Feed mills, flour mills and fertiliser plants still stack filled bags on pallets by hand. The work injures backs and sets the pace of the whole filling line. They need a bag palletizing robot arm, complete with its gripper, that takes each bag from a roller conveyor and lays it in a pattern on pallets around it. The conveyor is given: rollers of 50 mm at a pitch of 75 mm, with their tops 800 mm above the floor. Some customers will fit tools of their own, so the tool joint must follow ISO 9409-1-80-6-M8.

The arm works two shifts in a dusty indoor hall, inside a fenced cell. If power or air fails, the bag must stay held and the arm must stay up. A broken drive element must not let the arm fall unchecked.

We build packaging machinery. Our boring mill takes pieces up to 2 m long, and tooling for any one part may cost at most €15,000.

| Item | Target or limit |
|---|---|
| Payload in the gripper | 120 kg |
| Rate, 50 kg bags, quarter turn | 900 an hour |
| Bag | up to 400 wide, 600 long, 100 to 170 mm thick |
| Radius to the bag's centre | 1.1 to 2.2 m |
| Vertical travel at every such radius | 2.0 m |
| Swing about the base | 300° |
| Bag's angle on the pallet | any |
| Fixing area on the floor | 1.0 x 1.0 m |
| Mass without control cabinet | 1,500 kg |
| Supply | 400 V three-phase, 8 kW mean; air at 6 bar |
| Life of the main drives | 20,000 h |
| Making cost without cabinet | €35,000 |
| Volume | 200 a year |

---

**What hangs at 2.2 metres**

The bag is 120 kg. I allow 56 kg for a gripper and 18 kg for a wrist, so 194 kg hangs at the arm's end. At 2.2 m that is 194 x 9.81 x 2.2 = 4.2 kN m about a shoulder, before the arm's own weight. An ordinary jointed arm would need a large precision reducer at the shoulder and another at the elbow. The cost limit speaks against both.

A pantograph avoids them. One slide moves the foot of a main link level, another moves the foot of a rear link upright, and the wrist copies both in straight lines. Each direction then needs one motor and one ball screw.

The leverage is the next choice. At 3 to 1, 2.0 m of lift needs a 667 mm slide stroke; at 5 to 1 it needs 400. I take 5 and accept the higher force. The wrist then moves five times as far as the lift slide and six times as far as the reach slide. Working strokes of 460 and 217 mm give 2,300 and 1,300 mm at the wrist. The main link is 1,300 mm between pins and the forearm 1,425, with a 285 tail.

**Holding the arm up**

The hanging load alone puts 194 x 9.81 x 5 = 9.5 kN on the lift screw. With the links I estimate 18 kN, pulling the carriage upward. A 28.6 N m motor through a 2:1 belt and a 16 mm lead gives 28.6 x 2 x 2π / 0.016 x 0.85 = 19 kN, and 2 m/s at the wrist. That is only 6% more than an estimate, so it isn't shown to be enough. Before release the load must be worked out from the links' real masses, and a larger motor fitted if it exceeds 19 kN.

A spring or gas balancer would relieve the motor, but adds cost and moving mass. Full lifting power is 18 kN x 0.4 m/s = 7.2 kW, and only while the arm rises, so the 8 kW mean should allow me to leave the balancer out.

The 50 mm screw's nut is rated 131 kN. Under a mean of 14 kN it lasts (131/14)³ = 819 million turns. With 2.2 m of wrist travel a bag, that is 27.5 turns, or 33,000 hours at 900 bags an hour.

The lift pin stands 199 mm ahead of the screw, so the carriage is twisted by 18 x 0.199 = 3.6 kN m. Blocks 148 mm apart turn this into 12 kN on each. Rails and blocks therefore lie in milled slots whose shoulders take the force, not their screws.

The reach needs less. A 14.3 N m motor, 2:1 belt and 20 mm lead give 7.6 kN against an estimated 5.3.

A belt may break, so a motor brake is not enough. Each screw has its own spring brake: 80 N m on the lift against 18,000 x 0.016 / 2π = 46, and 23 N m on the reach against 17. A switch counts holes in each screw's pulley; when that count and the motor's encoder disagree, all brakes drop.

A ball nut may lose its balls, and then no brake holds its slide. A steel safety nut therefore runs with play in each screw's groove. The lift's lies on the ball nut's flange, where the carriage's upward pull presses it. It is 20 mm thick, or 1.25 turns; with flanks 2 mm deep it bears 18,000 / (π x 48 x 2 x 1.25) = 48 N/mm², where even mild steel yields only at 235. The reach's, 22 mm long, is screwed to the front of the nut bracket and bears 5,300 / (π x 38 x 2 x 1.1) = 20 N/mm². A reach to 2.45 m would leave only 9 mm there, so the bracket is 88 mm deep and meets its buffers just beyond 2.25 m.

**Long links on a 2 m boring mill**

The links could be welded boxes, but each would need straightening before boring. Aluminium castings of the same section would bend more than twice as far. I choose cored sand castings in ductile iron with 8 mm walls. Patterns should fit the tooling limit, and the longest piece, the forearm, is 1,858 mm.

Strength is not the issue in the forearm. At the forearm's core hole 400 mm past the elbow, the hanging load bends it with 1.9 kN x 1.025 m = 1.95 kN m. The two side walls alone, about 225 mm high, carry that at 14 N/mm², where even notched GJS-400 iron endures about 120. The rear link, which is bent where the short link joins it, has still to be calculated. Stiffness and a wall that pours reliably settle the section.

The main pivots are ground 50 mm pins with sealed taper roller bearings, preloaded by shims. The short link's foot runs on two cylindrical roller bearings.

The tool flange hangs 155 mm ahead of the wrist pivot, which gives 295 N m to hold level. A driven tilt joint would put another motor and reducer at the arm's end. Two parallelograms of 28 mm tube do it passively, with threaded rod ends to set the level.

**Turning without winding up the cables**

At full reach the hanging load tilts the waist with 194 x 9.81 x 2.25 = 4.3 kN m, and the arm adds more. A crossed-roller ring with a 445 mm track is to take both; its rated moment must still be compared with their sum. A hollow cycloidal reducer turns the frame through a 3 mm steel disc, stiff in torque but soft along the axis, so the reducer doesn't fight the ring. The drive gives 15.9 x 48/28 x 81 x 0.78 = 1,720 N m, under the reducer's 1,960.

At 900 bags an hour a cycle lasts 4.0 s. A quarter turn in 1.4 s needs 3.2 rad/s². At 1.8 m, the 124 kg of bag, gripper and wrist ask for 3.2 x 402 = 1,290 N m, before arm and frame. Peaks up to 4,900 are available; the mean heating must be measured.

Power, signals and air rise through a 60 mm tube in the reducer. A hanging loop in the pedestal takes the twist. On the arm, the bundle follows the levelling rods.

**Holding a bag without air**

Suction leaks on woven, dusty bags and drops them when air fails. Two combs of steel fingers reach under the bag instead. Below the lower bar each finger narrows to 16 mm, which leaves 4.5 mm on each side between the rollers.

Two rubber-faced bars press the bag down with 1,500 N. With 120 kg that is 2,680 N, or 168 N a finger. Even all at the tip, 168 x 165 / 267 mm³ = 104 N/mm², well within S355.

Springs could hold the combs shut, but the load may put 1,340 x 0.13 = 174 N m on each. That asks 2.9 kN at a 60 mm lever, more than a 63 mm cylinder's 1.87 kN push could open. Instead each cylinder pulls a toggle 5 mm past dead centre, where the load itself keeps it shut.

The wrist's 750 W motor and 57:1 reducer give 109 N m. A full bag has 120 x (0.6² + 0.4²) / 12 = 5.2 kg m², and I allow about as much for the gripper, so the bag turns at about 10 rad/s².

**Frame, making and assembly**

Two 25 mm laser-cut cheeks stand on a 25 mm chassis, with milled joint faces. At 200 a year this needs no tooling. The pedestal is folded and welded, and its top is machined afterwards. The base is grey iron. To save moving mass, the reach carriage and the gripper's frame are aluminium plate, and the lift carriage, short link and wrist bracket are aluminium sand castings. Motors, reducers, screws, rails, bearings, cylinders and connectors are bought. The housing is 2 mm sheet with a slot for the arm.

Assembly runs upward: pedestal, base, ring and reducer, then chassis with cheeks. Motors, belts, rails and carriages follow. Each ball nut is tightened only after its slide has been run up to the fixed bearing and centred it. Only then is its safety nut tightened too. Then come the links, rods, the gripper built on the bench, cables and housing. Jack screws tension the belts. Before the lift brake comes off for a belt change, a pin locks the screw's pulley. There are 22 grease nipples; those in the turret are reached with the panels off.

**Against the brief**

- Payload: to be load-tested. The lift drive is tightest, 19 kN against an estimated 18.
- Rate: not shown. Two quarter turns take 2.8 of the 4.0 s, and the moves in the model, run one after another, take 6.5 s. How far lifting and gripping can overlap the turns must be worked out before release, then tested. Near full radius with 120 kg, the waist may not reach full speed in a quarter turn.
- Bag: met, with 456 mm between the guides, 541 mm of comb under its length, and 90 to 190 mm thick.
- Radius: met, 0.95 to 2.25 m.
- Vertical travel: missed close in. It is 2.3 m from a radius of about 1.54 m outward, 2.0 m from 1.32, but only 1.8 m at 1.1, because the forearm comes upright. The conveyor can stand there; a pallet's lowest layers can't. Before release the main link and the lower levelling rod must therefore be made 250 mm shorter and the rear link 300, as its part below the short link must stay a fifth of the main link: at 1.1 m, where the elbow stands 864 mm ahead of the foot pin, the wrist then comes √(1,300² - 864²) - √(1,050² - 864²) = 375 mm lower, for 1.8 + 0.37 = 2.17 m of travel. At a radius of 2.2 m the wrist is at most 2.32 m from the foot pin, within the links' 1.05 + 1.425 = 2.475 m, but their clearances must still be checked.
- Swing: met, 330°.
- Bag's angle: met. The hose limits the tool to 240°, and the gripper is alike both ways round.
- Floor: met, a 900 mm square plate. The housing sweeps a 660 mm radius above it.
- Mass: met by estimate, 1,330 kg.
- Supply: 400 V and 6 bar met; the 8 kW mean is to be tested.
- Life: the lift nut reaches it by calculation; the other drive parts are to be tested.
- Tool joint: met, with six M8 on an 80 mm circle, a 50 mm centring bore and an 8 mm dowel.
- Power or air failure: spring brakes and toggles hold; to be tested.
- Broken drive element: missed for a belt that breaks in a fast descent. If a ball nut loses its balls, its safety nut holds the slide by calculation; to be tested. With a broken belt I expect, and must still test, that the wrist sinks about 100 mm from rest, and about 800 from a full-speed descent with the rated load. That is too far. Before release the lift screw must get a stronger brake whose shock links and bag can bear, as the present one has only 80 - 46 = 34 N m left to stop a falling arm. Its torque, and the plate that carries it, have still to be worked out. So has the reach slide's run after a broken belt: its brake has only 23 - 17 = 6 N m to spare, and must grow too if the slide would strike its buffers at speed. Two changes that this list calls for are not in the model yet: it still has the longer main link, rear link and lower levelling rod, and the 80 N m lift brake.
- Dust: to be tested. The slot stays open, so wipers and seals must keep dust out, and the fence guards the belts. The mills must also tell us whether the hall is an explosion zone, as motors, brakes and switches aren't specified for one.
- Cost and tooling: not costed. Parts and work must be summed against €35,000, and each casting's patterns and core boxes against €15,000, before release. Ball screws for joint reducers, no balancer, sand castings and laser-cut plate serve it.

design.py (build123d, millimetres) builds the pieces and their assembly, and ends with product, the parts list, where each made piece names the folder of its shop programs. Its other words: bodies: what moves as one, the first standing still; joins: how the copies of a body hold; joints: a tree, each at 0 in the pose drawn; stops: copies that meet at the end of a range; loops: pins that close a linkage; couples: gears, screws, belts and cables; cables: drawn only; order: each copy with the way it comes from, and how far; show: about six seconds of the product at work; stands: false if it is held, hung or bolted down; mounted: what a wall, door or bench holds; yearly: how many are made in a year; spec: the ratings, loads, sizes and flows of such a product; drives: what moves each axis; tools: tool points with their payload. Part 1 of 6:

FILE: design.py
"""Four-axis pantograph palletizer with a bag gripper. The arm points toward -y; the near side is -x."""
import functools
import math
from typing import NamedTuple

from build123d import *


UP, DOWN = (Align.CENTER, Align.CENTER, Align.MIN), (Align.CENTER, Align.CENTER, Align.MAX)
X, Y, Z = Vector(1, 0, 0), Vector(0, 1, 0), Vector(0, 0, 1)
BOTH = (-1, 1)
FLIP = Rot(180, 0, 0)
DRAFT = 1.2  # degrees, on all castings
LEAD_IN = 1  # chamfer at the mouth of each seat
H7 = 0.01  # a reamed hole over its dowel or bush
TIGHT = 0.04  # interference of bearing cups and bushes
NIP = 0.1  # a pin ends so far short of its cap's floor, so that the bolt first draws the cap on the fork
COVER_NIP = 0.5  # a bearing pair stands so far out of its seat, so that its cover clamps it


def ahead(length, angle):
    """A step in the arm's plane, at an angle above the forward level."""
    return Vector(0, -math.cos(math.radians(angle)), math.sin(math.radians(angle))) * length


def side(point, angle=0.0):
    """A frame in the arm's plane: X along the angle, Z toward the near side."""
    return Plane(point, x_dir=ahead(1, angle), z_dir=-X).location


def facing(point, way, x_dir=None):
    return Plane(Vector(point), x_dir=x_dir, z_dir=way).location


def circle_of(pcd, count, first=0.0):
    return [(pcd / 2 * math.cos(a), pcd / 2 * math.sin(a)) for a in (math.radians(first + 360 * k / count) for k in range(count))]


def mirrored(points):
    """Points for +x, and the same again for -x."""
    return [(s * p[0], *p[1:]) for s in BOTH for p in points]


def four(x, y):
    return [(i * x, j * y) for i in BOTH for j in BOTH]


def radial(r, angle, z=0.0):
    """A frame on a round face about Z, with its own Z outward."""
    return Rot(0, 0, angle) * facing((r, 0, z), X, Y)


class Screws(NamedTuple):
    d: float
    length: float
    places: list
    kind: str = "ISO4762"


def screws(d, length, seats, way, kind="ISO4762"):
    """Screws whose heads bear at the seats and look along way."""
    return Screws(d, length, [facing(p, way) for p in seats], kind)


def screws_on(frames, d, length, points, z, kind="ISO4762", below=False):
    """The same pattern of screws on each frame, with the heads at its height z."""
    return Screws(d, length, [f * Pos(x, y, z) * (FLIP if below else Pos()) for f in frames for x, y in points], kind)


# thread: pitch, clearance hole, counterbore, socket head, its key, hexagon across flats, hexagon head's height
METRIC = {4: (0.7, 4.5, 8, 7, 3, 7, 2.8), 5: (0.8, 5.5, 10, 8.5, 4, 8, 3.5), 6: (1, 6.6, 11, 10, 5, 10, 4), 8: (1.25, 9, 15, 13, 6, 13, 5.3),
          10: (1.5, 11, 18, 16, 8, 16, 6.4), 12: (1.75, 13.5, 20, 18, 10, 18, 7.5), 16: (2, 17.5, 26, 24, 14, 24, 10), 20: (2.5, 22, 33, 30, 17, 30, 12.5)}
BUTTON_HEAD = {6: (10.5, 3.3, 4), 8: (14, 4.4, 5)}  # diameter, height, key
NUT_HEIGHT = {6: 5.2, 8: 6.8, 10: 8.4}
NIPPLE = (6, 5.5, 7, 3)  # grease nipple DIN 71412 A: thread, its length, hexagon, its height
GREASE_WAY, GREASE_TAP = 5, 8  # the drilling behind a nipple, and the depth of its thread
SERVICE_PIN = (10, 150, 14, 14)  # diameter, length, knob, its height; it locks the lift screw, and zeroes waist and wrist

# ---------------------------------------------------------------- Linkage
MAIN_L, FORE_L, LEVERAGE = 1300, 1425, 5
HEEL_L, TAIL_L = MAIN_L / LEVERAGE, FORE_L / LEVERAGE  # the wrist moves 6 x the reach slide and 5 x the lift slide
FOOT = Vector(0, -42, 1557)  # main link's pin, on the reach slide
HEEL = Vector(0, 226, 1485)  # rear link's pin, on the lift slide
REACH, LIFT = (-101, 122), (-203, 267)  # slides' travel from this pose to their buffers; the work stays 3 and 5 inside, which is 1300 and 2300 at the wrist
SWING, WAIST_END = 165, 167  # waist and wrist work so far each way; the waist meets its stop beyond
# The wrist turns from here, where the hose arch points away from the forearm. The flange has its whole swing; while this gripper's hose is on,
# the controller's tool limit is 150 back and 90 on, which lays a bag at any angle, as the gripper is alike both ways round, and keeps the hose off forearm and rod
HOSE_AHEAD = 90
SPAN = FOOT - HEEL
LEAN = math.degrees(math.atan2(SPAN.Z, -SPAN.Y) + math.acos((HEEL_L**2 + SPAN.length**2 - TAIL_L**2) / (2 * HEEL_L * SPAN.length)))
KNEE = HEEL + ahead(HEEL_L, LEAN)
DROOP = math.degrees(math.atan2((FOOT - KNEE).Z, (KNEE - FOOT).Y))
ELBOW, TAIL = FOOT + ahead(MAIN_L, LEAN), KNEE + ahead(MAIN_L, LEAN)
WRIST = ELBOW + ahead(FORE_L, DROOP)
MAIN_AT, REAR_AT, FORE_AT, SHORT_AT, WRIST_AT = side(FOOT, LEAN), side(HEEL, LEAN), side(ELBOW, DROOP), side(FOOT, DROOP + 180), side(WRIST)

# Links: rows of (along, low side, high side, half width, bevel[, tilt]); the first and the last lie on the pins
LINK_WALL, BOSS_D, CORE_HOLE_D, CROTCH_HOLE_D, CLAMP_HOLE_D = 8, 108, 64, 50, 6.6
MAIN_ROWS = [(0, -88, 88, 122, 10), (285, -92, 90, 122, 14), (365, -80, 80, 95, 18), (820, -80, 80, 95, 18), (880, -92, 83, 110, 12), (MAIN_L, -85, 85, 110, 8)]
MAIN_LEDGE = [(845, -85, 81, 101, 16), (850, -86, 82, 109, 14)]  # outside only: the step at which the fork's cheeks begin
REAR_ROWS = [(0, -71, 71, 130, 8), (HEEL_L, -66, 84, 130, 8), (650, -66, 88, 130, 12), (850, -70, 90, 95, 18), (1290, -70, 90, 95, 18), (1315, -70, 96, 110, 12), (HEEL_L + MAIN_L, -85, 85, 110, 8)]
FORE_ROWS = [(-TAIL_L, -80, 80, 72, 14, 28), (-115, -68, 184, 72, 16), (330, -70, 194, 72, 16), (640, -76, 170, 72, 16), (1170, -82, 124, 64, 16), (1300, -78, 104, 64, 14), (FORE_L, -68, 68, 64, 10)]
FORK_IN, WIDE_FORK_IN, CAST_GAP = 76, 96, 4  # half gaps; what swings in a fork stays so far from its cast faces
MAIN_CROTCH, MAIN_FOOT_CROTCH = (MAIN_L - 266, MAIN_L - 200), (66, 210)  # at the front wall and at the rear wall; the forearm clears them with the buffers crushed by 8
REAR_CROTCH, REAR_FOOT_CROTCH = (HEEL_L + MAIN_L - 252, HEEL_L + MAIN_L - 110), (625, 625)
MAIN_CORE_HOLES, REAR_CORE_HOLES, FORE_CORE_HOLES = (600,), (900, 1150), (-130, 400, 830, 1230)  # in the rear and lower walls
MAIN_CLAMP_HOLES = [(70, 0), (MAIN_L - 70, 0)]  # hold the casting for boring
REAR_CLAMP_HOLES = [(75, 0), (HEEL_L + 75, 0), (HEEL_L + MAIN_L - 70, 0)]
FORE_CLAMP_HOLES = [(-TAIL_L + 62, 10), (0, 66), (FORE_L - 60, 0)]  # under the forks' cheeks
SHORT_EYE_D, SHORT_WEB = 112, (130, 24)  # the web pulls on the rings round the bearings, on both sides of the knee's neck
KNEE_WAIST = (88, 20, 50)  # the knee's eye is necked where it passes the lift screw: diameter, half length, and half length over its flanks
FOOT_BEARING, FOOT_ROLLERS = (50, 80, 40), (59, 73, 5)
INNER_SEAL, INNER_SEAL_Z, FOOT_WAY_Z = 7, FORK_IN + 0.5, FORK_IN + 10.5  # shuts each foot bearing toward the fork: width, place; the grease way behind it
GREASE_WEB_D = 24  # carries the grease way from the forearm's wall to the elbow's boss


class Pivot(NamedTuple):
    """A pin in two taper roller bearings, back to back. Its caps are dowelled to the fork and clamp it; shims, chosen on assembly, set the preload."""
    pin: float
    bearing: float
    width: float
    cup: float
    shoulder: float
    spigot: float
    cheek: float
    cap: float
    bolt: float
    shim: float
    dowel: tuple


BIG = Pivot(50, 80, 20, 15.5, 68, 65, 32, 82, 12, 62, (4, 12))  # 32010
SMALL = Pivot(35, 62, 18, 14, 54, 45, 20, 58, 10, 45, (3, 10))  # 32007
SEAL_ROOM, SEAL_W, CAP_T, CAP_FLOOR, SEAT_STOCK, SLIDING, SHIM = 10, 8, 5, 4, 2, 0.03, 1
DOWEL_OUT, DOWEL_PLAY, DOWEL_SOCKET = 2.5, 0.2, 3  # a cap's dowel stands so far out of the fork, shut in a socket under the flange
FORK_GAP = CAST_GAP + SEAT_STOCK  # from a fork to the faced end of a bearings' housing
# name: place, half width over the bearings' housing
PIVOTS = {"foot": (FOOT, MAIN_ROWS[0][3] - SEAT_STOCK), "heel": (HEEL, WIDE_FORK_IN - FORK_GAP), "knee": (KNEE, WIDE_FORK_IN - FORK_GAP), "tail": (TAIL, FORK_IN - FORK_GAP), "elbow": (ELBOW, FORK_IN - FORK_GAP)}
NOSE_HALF = FORE_ROWS[-1][3] - SEAT_STOCK
SHORT_HUB_HALF = FORK_IN - FORK_GAP  # the knee's bearings locate the short link; those of its foot float on their pin


def ends(point, half, x_dir=Z):
    """Frames on the near and on the far side of a pivot, with Z outward."""
    return [facing(point + X * s * half, X * s, x_dir) for s in BOTH]


def cap_seat(half, pivot=BIG):
    return half + FORK_GAP + pivot.cheek


def cap_dowel(p):
    return [((p.cap + p.spigot) / 4, 0)]


BOSS_FACES = [f for point, half in PIVOTS.values() for f in ends(point, half)]
CAP_SEATS = [f for name, (point, half) in PIVOTS.items() for f in ends(point, cap_seat(half), Z if name == "foot" else ahead(1, LEAN))]
NOSE_FACES, WRIST_CAP_SEATS = ends(WRIST, NOSE_HALF), ends(WRIST, cap_seat(NOSE_HALF, SMALL))
CAP_BOLTS = screws_on(CAP_SEATS[:-1], BIG.bolt, 30, [(0, 0)], CAP_T, "ISO4017")
WRIST_CAP_BOLTS = screws_on(WRIST_CAP_SEATS, SMALL.bolt, 25, [(0, 0)], CAP_T, "ISO4017")
CAP_DOWELS, WRIST_CAP_DOWELS = [screws_on(seats, *p.dowel, cap_dowel(p), DOWEL_OUT, "ISO2338") for seats, p in ((CAP_SEATS, BIG), (WRIST_CAP_SEATS, SMALL))]
# Grease nipples, each in its link's own frame, with the length of its way to the room between the bearings
MAIN_GREASE = [(radial(MAIN_ROWS[0][2] - 1.5, 100, s * FOOT_WAY_Z), MAIN_ROWS[0][2] - BIG.shoulder / 2) for s in BOTH]
SHORT_GREASE = [(Pos(TAIL_L, 0) * radial(KNEE_WAIST[0] / 2 + 0.2, -90), (KNEE_WAIST[0] - BIG.shoulder) / 2 + 2),
                *[(radial(SHORT_EYE_D / 2 + 0.2, 180, s * (SHORT_HUB_HALF - FOOT_BEARING[2] / 2)), (SHORT_EYE_D - FOOT_BEARING[1]) / 2 + 2) for s in BOTH]]
FORE_GREASE = [(Pos(x, 0) * radial(r + 0.2, angle), r + 2 - p.shoulder / 2) for x, r, angle, p in ((-TAIL_L, FORE_ROWS[0][2], 200, BIG), (0, 68.5, -90, BIG), (FORE_L, FORE_ROWS[-1][2], 75, SMALL))]

# Levelling: two parallelograms on the far side
ROD_D, ROD_BORE, ROD_THREAD, ROD_PITCH, ROD_TAP, ROD_BACK = 28, 18, 20, 1.5, 40, 48
LOWER_OFFSET = Vector(0, 160, 82)
UPPER_OFFSET = Vector(0, -120, 150)
ROD_END = (20, 25, 18, 50, 34.93, 78, 47)  # bore, ball's width, eye's width, eye, ball, length, thread
ROD_WASHER = (20.2, 36, 6.5)
ROD_PIN_HEAD, WRIST_PIN_HEAD = (30, 8, 24), (55, 25, 50)  # diameter, height, across its flats
ROD_PIN_THREAD, WRIST_PIN_THREAD, ROD_PIN_DRAW = (16, 28), (16, 20), 0.5  # thread and length; the shoulder stays off the seat, so that the head clamps the ball
ROD_SEAT = ROD_END[1] / 2 + ROD_WASHER[2]  # from the rods' plane to the face that carries a pin
ELBOW_PLATE_T, ELBOW_HUB_R, ELBOW_TIP_R, ELBOW_LIP_D = 33, 56, 30, 52
UPPER_ROD_X = cap_seat(NOSE_HALF, SMALL) + ROD_SEAT
ROD_X = UPPER_ROD_X + ELBOW_PLATE_T + 2 * ROD_SEAT
ROD_FEET = [p + LOWER_OFFSET + X * ROD_X for p in (FOOT, ELBOW)] + [p + UPPER_OFFSET + X * UPPER_ROD_X for p in (ELBOW, WRIST)]
ROD_END_AT = [facing(p, -ahead(1, a), X.cross(-ahead(1, a))) for p, a in zip(ROD_FEET, (LEAN, LEAN + 180, DROOP, DROOP + 180))]
ROD_AT = [facing(p + ahead(ROD_BACK, a), ahead(1, a), X) for p, a in ((ROD_FEET[0], LEAN), (ROD_FEET[2], DROOP))]
ROD_PIN_AT = [facing(p - X * s * ROD_SEAT, X * s, Z) for p, s in zip(ROD_FEET, (-1, 1, -1, 1))]
ROD_PIN_HOLES = Screws(ROD_PIN_THREAD[0], ROD_PIN_THREAD[1], ROD_PIN_AT)
PAIR = (30, 62, 30)  # preloaded pair of angular contact bearings
ELBOW_PLATE_AT = facing(ELBOW + X * (ROD_X - ROD_SEAT - ELBOW_PLATE_T), X, Y)
ELBOW_COVER_AT = facing(ELBOW + X * (ROD_X - ROD_SEAT + COVER_NIP), X, Y)
TRUNNION_L, TRUNNION_COLLAR_D, END_WASHER_T = ELBOW_COVER_AT.position.X - cap_seat(PIVOTS["elbow"][1]), 40, 8
TRUNNION_BOLT = screws_on(CAP_SEATS[-1:], BIG.bolt, 80, [(0, 0)], TRUNNION_L + END_WASHER_T, "ISO4017")
ROD_SEAT_AT, ROD_SEAT_D = ends(WRIST + UPPER_OFFSET, cap_seat(NOSE_HALF, SMALL)), 38  # the near seat is shut by a bolt
BLANKING_BOLT = screws_on(ROD_SEAT_AT[:1], ROD_PIN_THREAD[0], 20, [(0, 0)], 0, "ISO4017")
TIE_W, TIE_T, BUNDLE_D = 8, 1.5, 24
TIE_AT = [ROD_AT[0] * Pos(0, 0, z) * Rot(0, 0, 90) for z in (700, 900)] + [ROD_AT[1] * Pos(0, 0, z) * Rot(0, 0, a) for z, a in ((230, -65), (470, -30), (705, 5), (940, 45))]

# ---------------------------------------------------------------- Pedestal and waist
FOOT_PLATE, FOOT_T, FOOT_HOLE_D, ANCHOR_D, ANCHORS = 900, 20, 520, 24, four(400, 400) + circle_of(800, 4)
PEDESTAL_W, PEDESTAL_WALL, PEDESTAL_BEND = 660, 6, 12
PEDESTAL_TOP, TOP_PLATE, TOP_T, TOP_HOLE_D = 860, 700, 25, 420
# The seats of the base's four feet are milled in one plane, within 0.05, once the pedestal is welded: depth, inner edge, corner
TOP_SEAT, TOP_CLAMP_HOLES = (1.5, 145, 40), four(250, 100)
TOP_AT = Pos(0, 0, PEDESTAL_TOP + TOP_SEAT[0] - TOP_T)
GUSSET, GUSSET_AT = (105, 240, 10, 20), [Rot(0, 0, a) * facing((PEDESTAL_W / 2, y, FOOT_T), -Y, X) for a in (0, 90, 180, 270) for y in (-200, 200)]  # out, high, thick, tip
HATCH_Z, HATCH, HATCH_PLATE = 600, (260, 180), (310, 230, 4)
HATCH_AT = [facing((0, s * PEDESTAL_W / 2, HATCH_Z), Y * s, X * -s) for s in BOTH]  # service cover in front, connectors behind
HATCH_SCREWS = screws_on(HATCH_AT, 6, 10, four(143, 103), HATCH_PLATE[2], "ISO7380")
# Heavy-duty housings of two sizes, so that their plugs can't be changed over: wide, long, high; cut-out; holes
POWER_CONNECTOR, SIGNAL_CONNECTOR = ((44, 140, 28), (36, 112), (16, 65)), ((44, 113, 28), (36, 86), (16, 51.5))  # sizes 24B and 16B
CONNECTORS, CONNECTOR_FLANGE, CONNECTOR_BACK = (POWER_CONNECTOR, SIGNAL_CONNECTOR), 5, 14
# Power: a module of three contacts for each motor, and two of six for the brakes. Signals: forty contacts. Each as x, y, diameter
POWER_CONTACTS = [(x, y, d) for y, d in ((-45, 6), (-27, 4), (-9, 4), (9, 2.5)) for x in (-10, 0, 10)] + [(x, y, 2.5) for y in (23, 31, 41, 49) for x in (-10, 0, 10)]
SIGNAL_CONTACTS = [(6.5 * (i - 1.5), 7.5 * (j - 4.5), 1.6) for i in range(4) for j in range(10)]
CONNECTOR_AT = [HATCH_AT[1] * Pos(x, 0, HATCH_PLATE[2]) for x in (-70, 10)]
CONNECTOR_SCREWS = Screws(4, 10, [f * Pos(x, y, CONNECTOR_FLANGE) for f, size in zip(CONNECTOR_AT, CONNECTORS) for x, y in four(*size[2])])
AIR_INLET_AT, AIR_THREAD = HATCH_AT[1] * Pos(85, 0, HATCH_PLATE[2]), (16, 1.5)

BASE_W, BASE_CORNER, BASE_FLOOR, BASE_PAD, BASE_PAD_W = 660, 60, 26, 4, 170
DRUM_D, DRUM_BORE, RING_SEAT, PILOT_DEPTH, BASE_HOLE_D = (590, 560), 466, 85, 3, 370
BASE_BOLT_SEAT_D, BASE_SEAT, BASE_CLAMP_HOLES = 44, BASE_FLOOR - SEAT_STOCK, four(312, 118)
BASE_AT = Pos(0, 0, PEDESTAL_TOP)
BASE_BOLTS = screws_on([BASE_AT], 20, 50, four(290, 215) + four(215, 290), BASE_SEAT, "ISO4017")
BASE_DOWELS = screws_on([BASE_AT], 12, 36, [(s * 260, s * 260) for s in BOTH], 18, "ISO2338")
RING, RING_PCD, RING_STEP, RING_HOLES = (350, 445, 540, 45), (385, 505), 4, 16  # crossed roller ring: bore, track, outside, height
RING_AT = BASE_AT * Pos(0, 0, RING_SEAT)
CHASSIS_T, CHASSIS_TOP, CHASSIS_RECESS = 25, 1018, 1
CHASSIS_AT = Pos(0, 0, CHASSIS_TOP - CHASSIS_T)
OUTER_RING_SCREWS = screws_on([RING_AT], 12, 50, circle_of(RING_PCD[1], RING_HOLES), RING[3] - 13)
INNER_RING_SCREWS = screws_on([CHASSIS_AT], 12, 35, circle_of(RING_PCD[0], RING_HOLES, 180 / RING_HOLES), CHASSIS_T - 13)
# Hollow cycloidal reducer. Its slow side stands on a thin disc, which takes the torque but gives 0.3 along the axis for 2 kN,
# so that the slewing ring alone carries the turret. The disc's inner screws have clearance and are tightened last
WAIST_RATIO, REDUCER_OUT, REDUCER_CASE, REDUCER_FLANGE, REDUCER_PILOT, REDUCER_IN, REDUCER_DISCS = 81, (184, 78), (230, 8), (274, 87, 107), (220, 125), (64, 80), (164, 103)
FLEX_DISC, FLEX_SEAT_D = (80, 436, 3), 440  # bore, outside, thickness
FLEX_AT = BASE_AT * Pos(0, 0, BASE_SEAT)
REDUCER_AT = FLEX_AT * Pos(0, 0, FLEX_DISC[2])
FLEX_SCREWS = screws_on([REDUCER_AT], 10, 20, circle_of(405, 12), 0)
OUTPUT_SCREWS = screws_on([FLEX_AT], 12, 25, circle_of(150, 12, 15), 0, below=True)
CASE_SCREWS = screws_on([CHASSIS_AT], 10, 30, circle_of(252, 12, 15), CHASSIS_T - 11)
RING_GREASE = [RING_AT * radial(RING[2] / 2, a + 180 / RING_HOLES, 25) for a in (45, 225)]
BUFFER = (40, 30, 8, 16)  # diameter, height, stud, its length; 1.9 kN a mm, so that a pair stalls the reach drive within 7
# The waist's stop: a lug with two buffers under the chassis meets a block on the base. Two more seats take further blocks, where a cell needs less swing;
# the safety monitor's limit is then set to match. The monitor lets 0.05 kJ at most reach the block, which is 14 kN against the 44 at which it yields
WAIST_LUG, WAIST_LUG_R, WAIST_BUFFER = (60, 40, 65), 320, (314, 43)  # long, thick, high; the buffers' radius and their depth under the chassis
WAIST_LUG_AT = CHASSIS_AT * Pos(-WAIST_LUG_R, 0, 0)
WAIST_LUG_SCREWS = screws_on([WAIST_LUG_AT], 16, 50, mirrored([(15, 0)]), CHASSIS_T)
WAIST_BUFFER_AT = [CHASSIS_AT * facing((-WAIST_BUFFER[0], s * WAIST_LUG[1] / 2, -WAIST_BUFFER[1]), Y * s) for s in BOTH]
WAIST_STOP, WAIST_STOP_FOOT, WAIST_STOP_R, WAIST_STOP_SEAT = (30, 156, 90), 20, 312, (296, 172, 7)  # its seat: inner edge, length, corners
WAIST_STOP_AT = [FLEX_AT * Rot(0, 0, a) * Pos(WAIST_STOP_R, 0, 0) for a in (0, 90, -90)]
WAIST_STOP_SCREWS, WAIST_STOP_DOWELS = [screws_on(WAIST_STOP_AT[:1], d, length, [(0, -y), (0, y)], z, kind) for d, length, y, z, kind in ((12, 40, 66, WAIST_STOP_FOOT, "ISO4762"), (10, 36, 42, 18, "ISO2338"))]
ZERO_DEPTH = 20  # the service pin passes through the chassis into the block when the waist is at 0
EARTH_LUG = (12, 1, 7, 26)  # wide, thick, barrel, from the screw to its end

# ---------------------------------------------------------------- Frame
CHEEK_X, CHEEK_T, FRAME_FRONT, FRAME_REAR, FRAME_TOP, CHASSIS_REAR = 250, 25, -355, 505, 1998, 532
CHEEK_MID = CHEEK_X + CHEEK_T / 2
FRAME_SEAT, EDGE_STOCK = 1, 1.5  # each joint of the frame lies on milled faces: seats so deep, and edges cut with so much to spare
CHEEK_FOOT, PAD_FACE, CHEEK_OPENING = CHASSIS_TOP - FRAME_SEAT, CHEEK_X + FRAME_SEAT, (-110, 318, 1336)  # the motors' opening: from, to, top
CHEEK_FEET = [(FRAME_FRONT, CHEEK_OPENING[0]), (CHEEK_OPENING[1], FRAME_REAR)]
CHEEK_SEATS = mirrored([(CHEEK_MID, (a + b) / 2, CHEEK_T + 8, b - a + 16) for a, b in CHEEK_FEET])  # in the chassis: x, y, wide, long
NOSE = (-412, 1440, 1400, 1350)  # carries a lifting eye: tip, top, underside at the tip and at the root
MOTOR_NOTCH = (142, 260, 1390)  # in the near cheek, over the lift motor's encoder
EAR = (355, -110, 320)  # out to, from, to: the chassis' ears under the motors
CHEEK_OUTLINE = [(FRAME_FRONT, CHEEK_FOOT), (CHEEK_OPENING[0], CHEEK_FOOT), CHEEK_OPENING[::2], CHEEK_OPENING[1:], (CHEEK_OPENING[1], CHEEK_FOOT), (FRAME_REAR, CHEEK_FOOT), (FRAME_REAR, 1935), (465, FRAME_TOP),
                 (215, FRAME_TOP), (FRAME_FRONT, 1495), (FRAME_FRONT, NOSE[1]), NOSE[:2], (NOSE[0], NOSE[2]), (FRAME_FRONT, NOSE[3])]
CHEEK_PAD = [(-430, 1000), (-293, 1000), (-293, 1325), (153, 1325), (153, 1389), (-430, 1389)]  # for the front plate and the rail beam
CHEEK_WINDOWS = [[(-290, 1472), (160, 1472), (175, 1440), (318, 1440), (318, 1935), (235, 1935)], [(-275, 1075), (-165, 1075), (-165, 1290), (-275, 1290)]]
CHEEK_CLAMP_HOLES, WINDOW_R, RAIL_SEAT, SEAT_R = [(420, 1070), (430, 1750), (330, 1965), (-135, 1070), (-60, 1430)], 20, 3, 7
CHEEK_AT = [Plane.YZ.offset(x).location for x in (-CHEEK_X - CHEEK_T, CHEEK_X)]
CHEEK_SCREWS = screws(12, 40, mirrored([(CHEEK_MID, y, CHASSIS_TOP - CHASSIS_T + 13) for y in (-335, -235, -130, 340, 425, 485)]), -Z)
CHEEK_DOWELS = screws(10, 36, mirrored([(CHEEK_MID, y, CHASSIS_TOP + 18) for y in (-285, 455)]), Z, "ISO2338")
CLIP = (26, 3, 15, 26)  # holds the arm's cables on the frame: bore, band with its lining, wide, from its middle to the screw
CLIP_AT = Pos(CHEEK_X - CLIP[0] / 2 - CLIP[1], 275, 1378)
CLIP_SCREW = screws(6, 12, [(CHEEK_X - CLIP[1], CLIP_AT.position.Y - CLIP[3], CLIP_AT.position.Z)], -X)
EYE = (16, 27, 35, 12, 63, 35, 62)  # DIN 580: thread, its length, collar, its height, ring outside, inside, height

RAIL, RAIL_PITCH, RAIL_SINK = (34, 29, 25), 80, (14, 12)  # size 35: width, height, waist
BLOCK, BLOCK_HOLES = (100, 48, 80, 112.4, 68, 18, 7.5), four(31, 41)  # width, height, steel's length, length, body, flange, gap
CARRIAGE_T, FOOT_HEIGHT = 30, 100
CARRIAGE_Z = FOOT.Z - FOOT_HEIGHT - CARRIAGE_T
REACH_RAIL_X, REACH_RAIL_L, REACH_RAIL_Y, REACH_RAIL_Z = 193, 540, -105, CARRIAGE_Z - BLOCK[1]
LIFT_RAIL_Y, LIFT_RAIL_L, LIFT_RAIL_Z = HEEL.Y + 157, 760, 1547
REACH_RAIL_AT = [facing((s * REACH_RAIL_X, REACH_RAIL_Y, REACH_RAIL_Z), Z, Y) for s in BOTH]
LIFT_RAIL_AT = [facing((s * (CHEEK_X + RAIL_SEAT), LIFT_RAIL_Y, LIFT_RAIL_Z), X * -s, Z) for s in BOTH]
REACH_BLOCK_Y, LIFT_BLOCK_Z, BLOCK_GREASE_Z = (-92, 28), (-44, 104), 38  # each block turns its grease nipple away from its neighbour
REACH_BLOCK_AT = [f * Pos(FOOT.Y + y - REACH_RAIL_Y, 0, 0) * Rot(0, 0, a) for f in REACH_RAIL_AT for y, a in zip(REACH_BLOCK_Y, (180, 0))]
LIFT_BLOCK_AT = [f * Pos(HEEL.Z + z - LIFT_RAIL_Z, 0, 0) * Rot(0, 0, a) for f in LIFT_RAIL_AT for z, a in zip(LIFT_BLOCK_Z, (180, 0))]
BLOCK_GREASE = radial(BLOCK[3] / 2, 0, BLOCK_GREASE_Z)


def rail_holes(length):
    count = (length - 18) // RAIL_PITCH + 1
    return [((k - (count - 1) / 2) * RAIL_PITCH, 0) for k in range(count)]


REACH_RAIL_SCREWS = screws_on(REACH_RAIL_AT, 8, 30, rail_holes(REACH_RAIL_L), RAIL[1] - RAIL_SINK[1])
LIFT_RAIL_SCREWS = screws_on(LIFT_RAIL_AT, 8, 30, rail_holes(LIFT_RAIL_L), RAIL[1] - RAIL_SINK[1])
REACH_BLOCK_SCREWS = screws_on(REACH_BLOCK_AT, 8, 35, BLOCK_HOLES, BLOCK[1] - BLOCK[5], below=True)
LIFT_BLOCK_SCREWS = screws_on(LIFT_BLOCK_AT, 8, 35, BLOCK_HOLES, BLOCK[1] - BLOCK[5], below=True)
BEAM_IN, BEAM_L, BEAM_H, BEAM_SHOULDER = 166, 500, 40, 5
BEAM_Z = REACH_RAIL_Z - BEAM_H
BEAM_AT = [Pos(s * REACH_RAIL_X, REACH_RAIL_Y, BEAM_Z) * Rot(0, 0, 90 - 90 * s) for s in BOTH]
BEAM_SCREWS = Screws(12, 45, [f * facing((CHEEK_X + CHEEK_T - REACH_RAIL_X, y, BEAM_H / 2), X) for f in BEAM_AT for y in (-228, -120, 0, 120, 228)])
BEAM_DOWELS = Screws(12, 45, [f * facing((CHEEK_X + CHEEK_T - REACH_RAIL_X, y, BEAM_H / 2), X) for f in BEAM_AT for y in (-170, 170)], "ISO2338")

# Ball screws; along each, 0 is the shoulder at the fixed bearings and the thread lies above
REACH_LEAD, LIFT_LEAD, JOURNAL_L, LOCK_THREAD, DRIVE_END = 20, 16, 72, (24, 1.5), (25, 50)


class BallNut(NamedTuple):
    spindle: float
    body: float
    length: float
    flange: float
    thick: float
    flats: float
    pcd: float
    screw: float

    @property
    def holes(self):
        """Hole pattern 2 of DIN 69051-5, for screws from 40 up, in opposite pairs."""
        return [spot for angle in (-45, -15, 15, 45) for spot in circle_of(self.pcd, 2, angle)]

    @property
    def grease(self):
        return radial(self.flange / 2, 180, self.thick / 2)


REACH_NUT, LIFT_NUT = BallNut(40, 63, 88, 93, 14, 70, 78, 8), BallNut(50, 75, 128, 110, 16, 85, 93, 10)
# Each nut has play in its bore and hangs on two slack screws until its slide has been run up to the fixed bearing, which centres it; then all eight are tightened
NUT_PLAY = 1
# A safety nut runs with play in each screw's groove and carries the slide if the balls are lost: its flange's thickness, and its spigot in the bracket's bore.
# The lift's lies on the ball nut's flange, under the same screws
REACH_SAFETY, LIFT_SAFETY = (12, 10), (20, 0)
SUPPORT, SUPPORT_FLANGE, SUPPORT_LIP_D = (90, 8), (134, 16), 52  # body and its end; flange and its thickness
COVER, COVER_HOLES = (88, 44, 8), circle_of(76, 4)
SPACER, LOCK_NUT = (30.1, 40, 20), (48, 20)
FLOATING, FLOATING_TIGHT = (30, 62, 16), 0.012  # 6206, on a k5 journal
THRUST, THRUST_BORE, THRUST_PCD, THRUST_SUNK = (105, 20, 68, 66), 40, 85, 2  # roller bearing that carries the lift's 18 kN: ring, its width, shaft washers, over all
LIFT_JOURNAL_L = THRUST[3] + LOCK_NUT[1] + 2
POST, POST_D, TALL_POST, TALL_POST_D, MOTOR_PLATE_T = 50, 22, 123, 28, 12
POST_SEAT, POST_FIT = 3, 0.02  # the tall posts stand so deep in bored seats of chassis and bridge, and so put the lift screw over its brake; their clearance
TALL_POST_TOP = CHASSIS_TOP - POST_SEAT + TALL_POST
BELT_PITCH, BELT_W, BELT_BACK, BELT_LAND = 8, 30, 1.55, 0.69  # HTD 8M
BELT_TOOTH, GROOVE = [(2.9, 0), (2.37, 1.56), (1.77, 2.61), (0.96, 3.17)], [(3.3, -0.5), (2.65, 1.6), (2.0, 2.85), (1.1, 3.5)]  # half width, depth
PULLEY_FACE, PULLEY_RIM, PULLEY_HUB, SET_SCREW = 34, 2, 12, (6, 8)
PULLEY_BACK, PULLEY_TOP = PULLEY_FACE / 2 + PULLEY_RIM, PULLEY_FACE / 2 + PULLEY_RIM + PULLEY_HUB
KEYS = {19: (6, 6, 22), 20: (6, 6, 18), 22: (6, 6, 40), 25: (8, 7, 40), 35: (10, 8, 40), 80: (10, 8, 40)}  # DIN 6885 A by shaft: width, height, length
MOTOR_TO_BELT, SHOULDER_TO_BELT = 39, JOURNAL_L + PULLEY_TOP
BELT_Z = CHASSIS_TOP + POST + MOTOR_PLATE_T - MOTOR_TO_BELT


class Motor(NamedTuple):
    square: float
    length: float
    flange: float
    pilot: float
    pcd: float
    screw: float
    shaft: float
    shaft_l: float
    power: float  # the sockets' threads
    signal: float
    cap: float  # the encoder's cover, and the turn of its socket
    turn: float = 0


MOTOR_130 = Motor(130, 225, 12, 110, 145, 8, 22, 58, 23, 12, 104)  # reach: 3 kW, 14.3 N m at 2000 rpm
WAIST_MOTOR = MOTOR_130._replace(length=250, power=40)  # 5 kW, 15.9 N m at 3000 rpm
MOTOR_180 = Motor(180, 295, 18, 114.3, 200, 12, 35, 65, 40, 12, 90, -90)  # lift: 9 kW, 28.6 N m at 3000 rpm
MOTOR_80 = Motor(80, 156, 8, 70, 90, 5, 19, 35, 17, 12, 64)  # wrist: 750 W, 2.4 N m at 3000 rpm
MOTORS = (WAIST_MOTOR, MOTOR_130, MOTOR_180, MOTOR_80)
BRAKE_FROM, ENCODER_FROM, SOCKET_L, PLUG_L, PLUG_GRIP = 0.62, 0.84, 12, {12: 30, 17: 38, 23: 55, 28: 55, 40: 75}, 9  # no power plug fits an encoder's socket


class Belt(NamedTuple):
    teeth: int
    small: int
    large: int

    @property
    def radii(self):
        return [n * BELT_PITCH / (2 * math.pi) for n in (self.small, self.large)]

    @property
    def centres(self):
        (r1, r2), c = self.radii, self.teeth * BELT_PITCH / 2
        for _ in range(20):
            a = math.asin((r1 - r2) / c)
            c = (self.teeth * BELT_PITCH - r1 * (math.pi + 2 * a) - r2 * (math.pi - 2 * a)) / (2 * math.cos(a))
        return c

    def pulleys(self, at):
        """Both pulleys' places, turned so that their grooves take the teeth."""
        (r1, r2), c = self.radii, self.centres
        a = math.asin((r1 - r2) / c)
        return [at * Rot(0, 0, math.degrees(math.pi / 2 - a + BELT_PITCH / 2 / r1)),
                at * Pos(c, 0, 0) * Rot(0, 0, math.degrees(math.pi / 2 - a - (BELT_PITCH / 2 - c * math.cos(a)) / r2))]


WAIST_BELT, REACH_BELT, LIFT_BELT = Belt(95, 28, 48), Belt(90, 28, 56), Belt(128, 28, 56)
FRONT_PLATE_Y, FRONT_PLATE_T, TONGUE, REACH_SCREW_Z, MOTOR_WINDOW = -320, 25, (85, 1420), 1352, 140
LIFT_SCREW_Y, LIFT_MOTOR_X = 425, -255
REACH_SCREW_AT = facing((0, FRONT_PLATE_Y + PAIR[2] - SUPPORT_FLANGE[1], REACH_SCREW_Z), Y, Z)
LIFT_SCREW_AT = Pos(0, LIFT_SCREW_Y, BELT_Z + PULLEY_TOP + LIFT_JOURNAL_L)
LIFT_MOTOR_Y = LIFT_SCREW_Y - math.sqrt(LIFT_BELT.centres**2 - LIFT_MOTOR_X**2)
WAIST_BELT_AT = facing((WAIST_BELT.centres, 0, BELT_Z), Z, -X)
REACH_BELT_AT = REACH_SCREW_AT * Pos(-REACH_BELT.centres, 0, -SHOULDER_TO_BELT)
LIFT_BELT_AT = facing((LIFT_MOTOR_X, LIFT_MOTOR_Y, BELT_Z), Z, (-LIFT_MOTOR_X, LIFT_SCREW_Y - LIFT_MOTOR_Y, 0))
WAIST_PULLEYS, REACH_PULLEYS, LIFT_PULLEYS = WAIST_BELT.pulleys(WAIST_BELT_AT), REACH_BELT.pulleys(REACH_BELT_AT), LIFT_BELT.pulleys(LIFT_BELT_AT)
MOTOR_PLATE_AT = [f * Pos(0, 0, MOTOR_TO_BELT - MOTOR_PLATE_T) for f in (WAIST_BELT_AT, REACH_BELT_AT)]
MOTOR_AT = [WAIST_BELT_AT * Pos(0, 0, MOTOR_TO_BELT), REACH_BELT_AT * Pos(0, 0, MOTOR_TO_BELT) * Rot(0, 0, 90)]  # X: the sockets' side
LIFT_MOTOR_PLATE_AT = Pos(LIFT_MOTOR_X, LIFT_MOTOR_Y, CHASSIS_TOP + POST)
LIFT_MOTOR_AT = LIFT_MOTOR_PLATE_AT * Pos(0, 0, MOTOR_PLATE_T) * Rot(0, 0, -90)
# A motor slides so far in, of which its belt needs 10.6 to pass the pulley's flange, and so far out to take up the belt
BELT_SLACK, BELT_TAKE_UP = 12, 4
TENSION_SLOT, SLOT_OFFSET = BELT_SLACK + BELT_TAKE_UP, (BELT_SLACK - BELT_TAKE_UP) / 2
MOTOR_PLATE, MOTOR_POSTS = (140, 204), [(x + SLOT_OFFSET, y) for x, y in four(46, 85)]
LIFT_BELT_ANGLE, LIFT_JACK_EDGE = LIFT_BELT_AT.orientation.Z, (132, 20)  # the plate's edge that stands square to the belt: from the motor, half length
LIFT_MOTOR_POSTS = [(-50, -110), (60, -110), (-60, 112), (114, 10)]
LIFT_MOTOR_PLATE = [(-92, -134), (92, -134), (134, -30), (134, 30), *[tuple(Vector(LIFT_JACK_EDGE[0], s * LIFT_JACK_EDGE[1]).rotate(Axis.Z, LIFT_BELT_ANGLE))[:2] for s in BOTH], (-30, 104), (-42, 130), (-92, 130)]
# Under the waist's and the lift's motor the chassis has a well and a hole, through which the slack belt passes the pulley's end
BELT_WELL, BELT_WELL_AT = (100, 7), [f * Pos(BELT_SLACK, 0, CHASSIS_TOP - BELT_Z) for f in (WAIST_BELT_AT, LIFT_BELT_AT)]
# A jack screw in a block between the belt's runs pushes each motor's plate out until the belt is taut
JACK_BLOCK, JACK_GAP, JACK = (20, 50, 66), 18, (8, 60)  # along the belt, across, high; its gap to the plate; the screw
JACK_AT = [f * Pos(edge + JACK_GAP + JACK_BLOCK[0] / 2, 0, -POST) for f, edge in (
    (MOTOR_PLATE_AT[0], MOTOR_PLATE[0] / 2), (MOTOR_PLATE_AT[1] * Pos(0, 0, MOTOR_PLATE_T) * FLIP, MOTOR_PLATE[0] / 2), (LIFT_MOTOR_PLATE_AT * Rot(0, 0, LIFT_BELT_ANGLE), LIFT_JACK_EDGE[0]))]
JACK_NUT_AT = [f * facing((JACK_BLOCK[0] / 2, 0, POST + MOTOR_PLATE_T / 2), X, Y) for f in JACK_AT]
JACK_SCREWS = screws_on(JACK_NUT_AT, *JACK, [(0, 0)], JACK[1] - JACK_GAP - JACK_BLOCK[0], "ISO4017")
JACK_BLOCK_SCREWS = screws_on(JACK_AT, 8, 80, [(0, -15), (0, 15)], JACK_BLOCK[2])
LIFT_MOTOR_CLAMP_HOLES = [(5, -105), (5, 90), (105, -25)]
MOTOR_SCREWS = screws_on(MOTOR_AT, MOTOR_130.screw, 25, circle_of(MOTOR_130.pcd, 4, 45), MOTOR_130.flange)
LIFT_MOTOR_SCREWS = screws_on([LIFT_MOTOR_AT], MOTOR_180.screw, 30, circle_of(MOTOR_180.pcd, 4, 45), MOTOR_180.flange)
POST_SCREWS = Screws(10, 80, screws_on(MOTOR_PLATE_AT[:1], 10, 80, MOTOR_POSTS, MOTOR_PLATE_T).places + screws_on(MOTOR_PLATE_AT[1:], 10, 80, MOTOR_POSTS, 0, below=True).places
                     + screws_on([LIFT_MOTOR_PLATE_AT], 10, 80, LIFT_MOTOR_POSTS, MOTOR_PLATE_T).places, "DIN6921")
THRUST_RING_Z = -(THRUST[3] + THRUST[1]) / 2
THRUST_SCREWS = screws_on([LIFT_SCREW_AT], 8, 35, circle_of(THRUST_PCD, 6), THRUST_RING_Z, below=True)
THRUST_GREASE = radial(THRUST[0] / 2, 30, THRUST_RING_Z + 8)


class Brake(NamedTuple):
    """A spring brake on each ball screw, dropped by that screw's belt switch, stops and holds the arm if the belt breaks."""
    outside: float
    length: float
    sunk: float  # its screws' heads
    bore: float
    hub: float
    hub_l: float
    key: float
    turn: float  # of its socket

    @property
    def socket(self):
        return radial(self.outside / 2, self.turn, 0.6 * self.length)


LIFT_BRAKE, REACH_BRAKE, HUB_BACK = Brake(188, 74, 15, DRIVE_END[0], 54, 30, 28, 0), Brake(128, 52, 8, 20, 42, 20, 18, 150), 2
# The lift brake's plate shuts the hole through which that belt is changed. Its spigot centres it there, and its rim centres the brake
BRAKE_PLATE, BRAKE_PILOT, BELT_HOLE_D = (60, 226, 12), 3, 186
# Before the plate comes off, the service pin is pushed through bridge, lock block and pulley, and its balls lock under the pulley.
# The block guides it down to 2 above the pulley, so that it takes its 780 N in shear
LOCK_R, LOCK_HOLES, LOCK_HOLE_D = 59, 16, SERVICE_PIN[0] + 0.5
LOCK_BLOCK, LOCK_ARM, LOCK_BLOCK_X = (100, 60, 64), (58, 20), 40  # long, wide, high; the arm over the pulley: long, thick; its tip from the screw
LOCK_BLOCK_AT = Pos(0, LIFT_SCREW_Y, CHASSIS_TOP)
LOCK_BLOCK_SCREWS = screws_on([LOCK_BLOCK_AT], 10, 45, [(125, -16), (125, 16)], -CHASSIS_T, below=True)
PIN_LOCKED, LIFT_SENSED, REACH_SENSED = [circle_of(2 * LOCK_R, 1, angle)[0] for angle in (15, -15, 160)]
BRAKE_AT = Pos(0, LIFT_SCREW_Y, CHASSIS_TOP - CHASSIS_T - BRAKE_PLATE[2]) * FLIP
BRAKE_SCREWS = screws_on([BRAKE_AT], 8, 70, circle_of(170, 3, -90), LIFT_BRAKE.length - LIFT_BRAKE.sunk)
BRAKE_PLATE_SCREWS = screws_on([BRAKE_AT], 8, 30, [(x, y) for x, y in circle_of(206, 6) if abs(y) > 1], BRAKE_PILOT)
BRAKE_KEY_Z = BRAKE_AT.position.Z - HUB_BACK - LIFT_BRAKE.hub_l / 2
LIFT_END_L = BELT_Z + PULLEY_TOP - BRAKE_KEY_Z + LIFT_BRAKE.key / 2 + 3
SUPPORT_SCREWS = screws_on([REACH_SCREW_AT], 10, 35, circle_of(112, 4, 45), COVER_NIP - PAIR[2], below=True)
COVER_AT = [REACH_SCREW_AT * Pos(0, 0, -PAIR[2]) * FLIP, ELBOW_COVER_AT]
COVER_SCREWS = screws_on(COVER_AT, 6, 20, COVER_HOLES, COVER[2])

FRONT_PLATE_AT = facing((0, FRONT_PLATE_Y + FRONT_PLATE_T, 0), -Y, X)
FRONT_PLATE_SCREWS = Screws(12, 50, [facing((s * (CHEEK_X + CHEEK_T), FRONT_PLATE_Y + FRONT_PLATE_T / 2, z), X * s) for s in BOTH for z in (1100, 1175, 1250)])
FRONT_PLATE_DOWELS = Screws(10, 45, [facing((s * (CHEEK_X + CHEEK_T), FRONT_PLATE_Y + FRONT_PLATE_T / 2, z), X * s) for s in BOTH for z in (1137, 1315)], "ISO2338")
FRONT_WINDOW = (165, 1175, 90, 150)  # x, z, wide, high
CARRIAGE_W, CARRIAGE_Y = 486, (-148, 84)
CARRIAGE_AT = Pos(0, FOOT.Y, CARRIAGE_Z)
BRACKET_Y, BRACKET_W, BRACKET_BELOW = (-101, -13), 156, 52  # so deep that it meets the front buffers just beyond a radius of 2250
BRACKET_AT = facing((0, FOOT.Y + BRACKET_Y[1], REACH_SCREW_Z), Y, X)
REACH_NUT_AT = facing((0, FOOT.Y + BRACKET_Y[1] - SEAT_STOCK, REACH_SCREW_Z), Y, Z)
REACH_SAFETY_AT = facing((0, FOOT.Y + BRACKET_Y[0], REACH_SCREW_Z), -Y, Z)
SAFETY_SCREWS = screws_on([REACH_SAFETY_AT], 6, 25, circle_of(REACH_NUT.pcd, 2, 30) + circle_of(REACH_NUT.pcd, 2, -30), REACH_SAFETY[0])
BRACKET_SCREWS = screws(10, 40, [(x, FOOT.Y + sum(BRACKET_Y) / 2 + y, CARRIAGE_Z + CARRIAGE_T - 11) for x, y in four(58, 15)], Z)
TAIL_PLATE_Y, TAIL_PLATE_T, TAIL_PLATE_R = FOOT.Y - REACH[0] + BRACKET_Y[1] + BUFFER[1], 25, 66
TAIL_PLATE_DIP = (90, 135, -24, -70)  # under the rear link's cheeks: from, to, top, bottom
TAIL_PLATE_AT = facing((0, TAIL_PLATE_Y + TAIL_PLATE_T, REACH_SCREW_Z), -Y, X)
REACH_THREAD_L = TAIL_PLATE_Y + 2 - REACH_SCREW_AT.position.Y
REACH_BRAKE_AT = facing((0, TAIL_PLATE_Y + TAIL_PLATE_T, REACH_SCREW_Z), Y, Z)
REACH_BRAKE_SCREWS = screws_on([REACH_BRAKE_AT], 6, 55, circle_of(112, 3, 60), REACH_BRAKE.length - REACH_BRAKE.sunk)
REACH_BRAKE_Z = REACH_BRAKE_AT.position.Y - REACH_SCREW_AT.position.Y  # along the screw
TAIL_PLATE_SCREWS = Screws(8, 120, [facing((s * (CHEEK_X + CHEEK_T), TAIL_PLATE_Y + TAIL_PLATE_T / 2, BEAM_Z + z), X * s) for s in BOTH for z in (8, 32)])
# Driven through the cheek and the beam; their ends are tapped for a puller
TAIL_PLATE_DOWELS = Screws(8, 80, [facing((s * (BEAM_IN + 64), TAIL_PLATE_Y + TAIL_PLATE_T / 2, BEAM_Z + BEAM_H / 2), X * s) for s in BOTH], "ISO2338")
BUFFER_X = 66
SHAFT_BLOCK, SHAFT_BLOCK_X = (50, 84, 40), PIVOTS["foot"][1] + FORK_GAP  # top's radius, half length, feet's height
SHAFT_BLOCK_AT = ends(FOOT, SHAFT_BLOCK_X)
SHAFT_BLOCK_SCREWS = screws(12, 60, [(x, FOOT.Y + y, FOOT.Z - FOOT_HEIGHT + SHAFT_BLOCK[2]) for x, y in four(SHAFT_BLOCK_X + BIG.cheek / 2, 72)], Z)
SHAFT_BLOCK_DOWELS = screws(10, 30, [(s * (SHAFT_BLOCK_X + BIG.cheek / 2), FOOT.Y + s * 30, FOOT.Z - FOOT_HEIGHT + 15) for s in BOTH], Z, "ISO2338")
LUG_T, LUG_R, LUG_FOOT = 30, 28, (-50, 84, 55)  # from, to, height
LUG_AT = facing(FOOT + X * (ROD_X + ROD_SEAT), X, Y)
LUG_SCREWS = screws(12, 80, [(ROD_X + ROD_SEAT + LUG_T / 2, FOOT.Y + y, FOOT.Z - FOOT_HEIGHT + LUG_FOOT[2]) for y in (-36, -8, 20)], Z)

LIFT_CARRIAGE_AT = Pos(HEEL)
GUIDE_SHIM = (228, 98, 1)  # under each pair of blocks; chosen on assembly, 0.7 to 1.3 thick, to fit the carriage to the rails as they stand

PAD_X, PAD_T, PAD_Y, PAD_Z = CHEEK_X + RAIL_SEAT - BLOCK[1] - GUIDE_SHIM[2], 30, (98, 247), (-100, 160)
PAD_OUT, GUIDE_PLAY = PAD_X + 4, 0.08  # rails and blocks lie in slots, whose shoulders take the arm's moment
# A pad's slot is stepped: each block is set with its datum side on the shoulder that it loads, the upper one in front and the lower one behind, and has its play on the other side
BLOCK_PLAY = 0.4
BLOCK_SLOT = (BLOCK[0] + BLOCK_PLAY, PAD_Z[1] - PAD_Z[0] + 24, 10)  # about each end of a pad: wide, long, corners
BLOCK_SLOT_AT = [(LIFT_RAIL_Y - HEEL.Y + s * BLOCK_PLAY / 2, z) for s, z in zip(BOTH, PAD_Z)]
GUIDE_SHIM_AT = [f * Pos(HEEL.Z + sum(LIFT_BLOCK_Z) / 2 - LIFT_RAIL_Z, 0, BLOCK[1]) for f in LIFT_RAIL_AT]
LIFT_BEAM_Y, LIFT_BEAM_Z, NECK_W, NECK_R, HEEL_BOSS_D = (138, 247), (-75, 14), 140, 30, 116
NECK_POCKET, LIFT_FLOOR = (103, 92, 74), 20  # from below: y, wide, long
# The beam takes the arm's moment to the pads in torsion, and so is a closed box on each side of the nut: the room's places; wide, long, corners; its core's hole below
LIFT_ROOM_AT, LIFT_ROOM, LIFT_CORE_HOLE_D = mirrored([(120, 192)]), (100, 72, 12), 40
LIFT_CLAMP_HOLES = LIFT_ROOM_AT + mirrored([(30, 95)])  # through the rooms' roofs and the pocket's floor
HEEL_GREASE = [(facing((0, 0, HEEL_BOSS_D / 2 + 0.2), Z), (HEEL_BOSS_D - BIG.shoulder) / 2 + 2)]
NUT_SEAT_Z = LIFT_BEAM_Z[1] - SEAT_STOCK
LIFT_NUT_AT = Pos(0, LIFT_SCREW_Y, HEEL.Z + NUT_SEAT_Z)
LIFT_THREAD_L = 650
LIFT_SAFETY_AT = LIFT_NUT_AT * Pos(0, 0, LIFT_NUT.thick)
NUT_SCREWS, LIFT_NUT_SCREWS = [screws_on([at], nut.screw, length, nut.holes, nut.thick + over) for at, nut, length, over in ((REACH_NUT_AT, REACH_NUT, 35, 0), (LIFT_NUT_AT, LIFT_NUT, 60, LIFT_SAFETY[0]))]
BRIDGE_T, BRIDGE, BRIDGE_POSTS = 25, (236, -136, 78), [(-95, 62), (95, 62), (95, -62), (5, -118)]  # all four posts stand outside the belt's loop
BRIDGE_CLAMP_HOLES, PIN_PARKED = four(80, 22), (60, 62)
BRIDGE_AT = Pos(0, LIFT_SCREW_Y, TALL_POST_TOP - POST_SEAT)
BRIDGE_SCREWS = screws_on([BRIDGE_AT], 12, 160, BRIDGE_POSTS, BRIDGE_T)
SERVICE_PIN_AT = BRIDGE_AT * Pos(*PIN_PARKED, BRIDGE_T)
TUBE, TUBE_PLATE_T, TUBE_POSTS = (60, 3, 290), 8, [(-152, -40), (-152, 35)]  # diameter, wall, length
TUBE_GROMMET = (50, 3, 10, 0.4)  # bore, lip, spigot, squeeze
# The lines in the tube, each with its diameter: waist, trunk, wrist, air, lift, reach; the two screws' brakes and earth. A rubber insert grips them at the top.
LINES, LEAD_CLAMP_H = list(zip(circle_of(33, 6) + circle_of(8, 3), (14, 13, 8, 10, 16, 11, 5, 5, 5))), 10
COUPLING_AT, COUPLING, COUPLING_PORTS = Pos(190, 215, CHASSIS_TOP), (60, 84, 42), (15, 14)  # the wrist's lead and the air part here, and the other lines at their plugs, so that the waist belt can be passed over them
TUBE_PLATE_AT = Pos(0, 0, TALL_POST_TOP)
TUBE_SCREWS = screws_on([TUBE_PLATE_AT], 12, 150, TUBE_POSTS, TUBE_PLATE_T)
TALL_POST_AT = [Pos(f.position.X, f.position.Y, TALL_POST_TOP - TALL_POST) for f in BRIDGE_SCREWS.places + TUBE_SCREWS.places]
STOP_BLOCK, STOP_LEG, STOP_X, STOP_Y = (85, 40, 35), (35, 90), 188, 455  # an angle: the arm under the buffer; the leg along the cheek
STOP_AT = [facing((s * STOP_X, STOP_Y, HEEL.Z + travel + pad + way * BUFFER[1]), Z * -way, X * s) for travel, pad, way in zip(LIFT, PAD_Z, BOTH) for s in BOTH]
STOP_SCREWS, STOP_DOWELS = [Screws(d, 45, [f * facing((CHEEK_X + CHEEK_T - STOP_X, 0, z - STOP_BLOCK[2]), X) for f in STOP_AT for z in along], kind) for d, along, kind in ((12, (15, 75), "ISO4762"), (16, (45,), "ISO2338"))]
BUFFER_AT = [facing((s * BUFFER_X, y, REACH_SCREW_Z), Y * way) for y, way in ((FRONT_PLATE_Y + FRONT_PLATE_T, 1), (TAIL_PLATE_Y, -1)) for s in BOTH] + STOP_AT + WAIST_BUFFER_AT
BUFFER_HOLES = Screws(BUFFER[2], BUFFER[3] - 3, BUFFER_AT)
SWITCH, SWITCH_GAP = (12, 1, 85), 2  # inductive switch: thread, pitch, length; set by its thread
SWITCH_TAP = SWITCH[0] + 0.002
# The overtravel switches trip half way between the end of the work and the buffers, so far ahead of these, and then cut the drives and drop the brakes
REACH_TRIP, LIFT_TRIP, WAIST_TRIP = 1.5, 2.5, 5.5
PAD_RELIEF = (6, 215, 42)  # both ends of the far pad are milled back, out of the switches' range: deep, from y, long
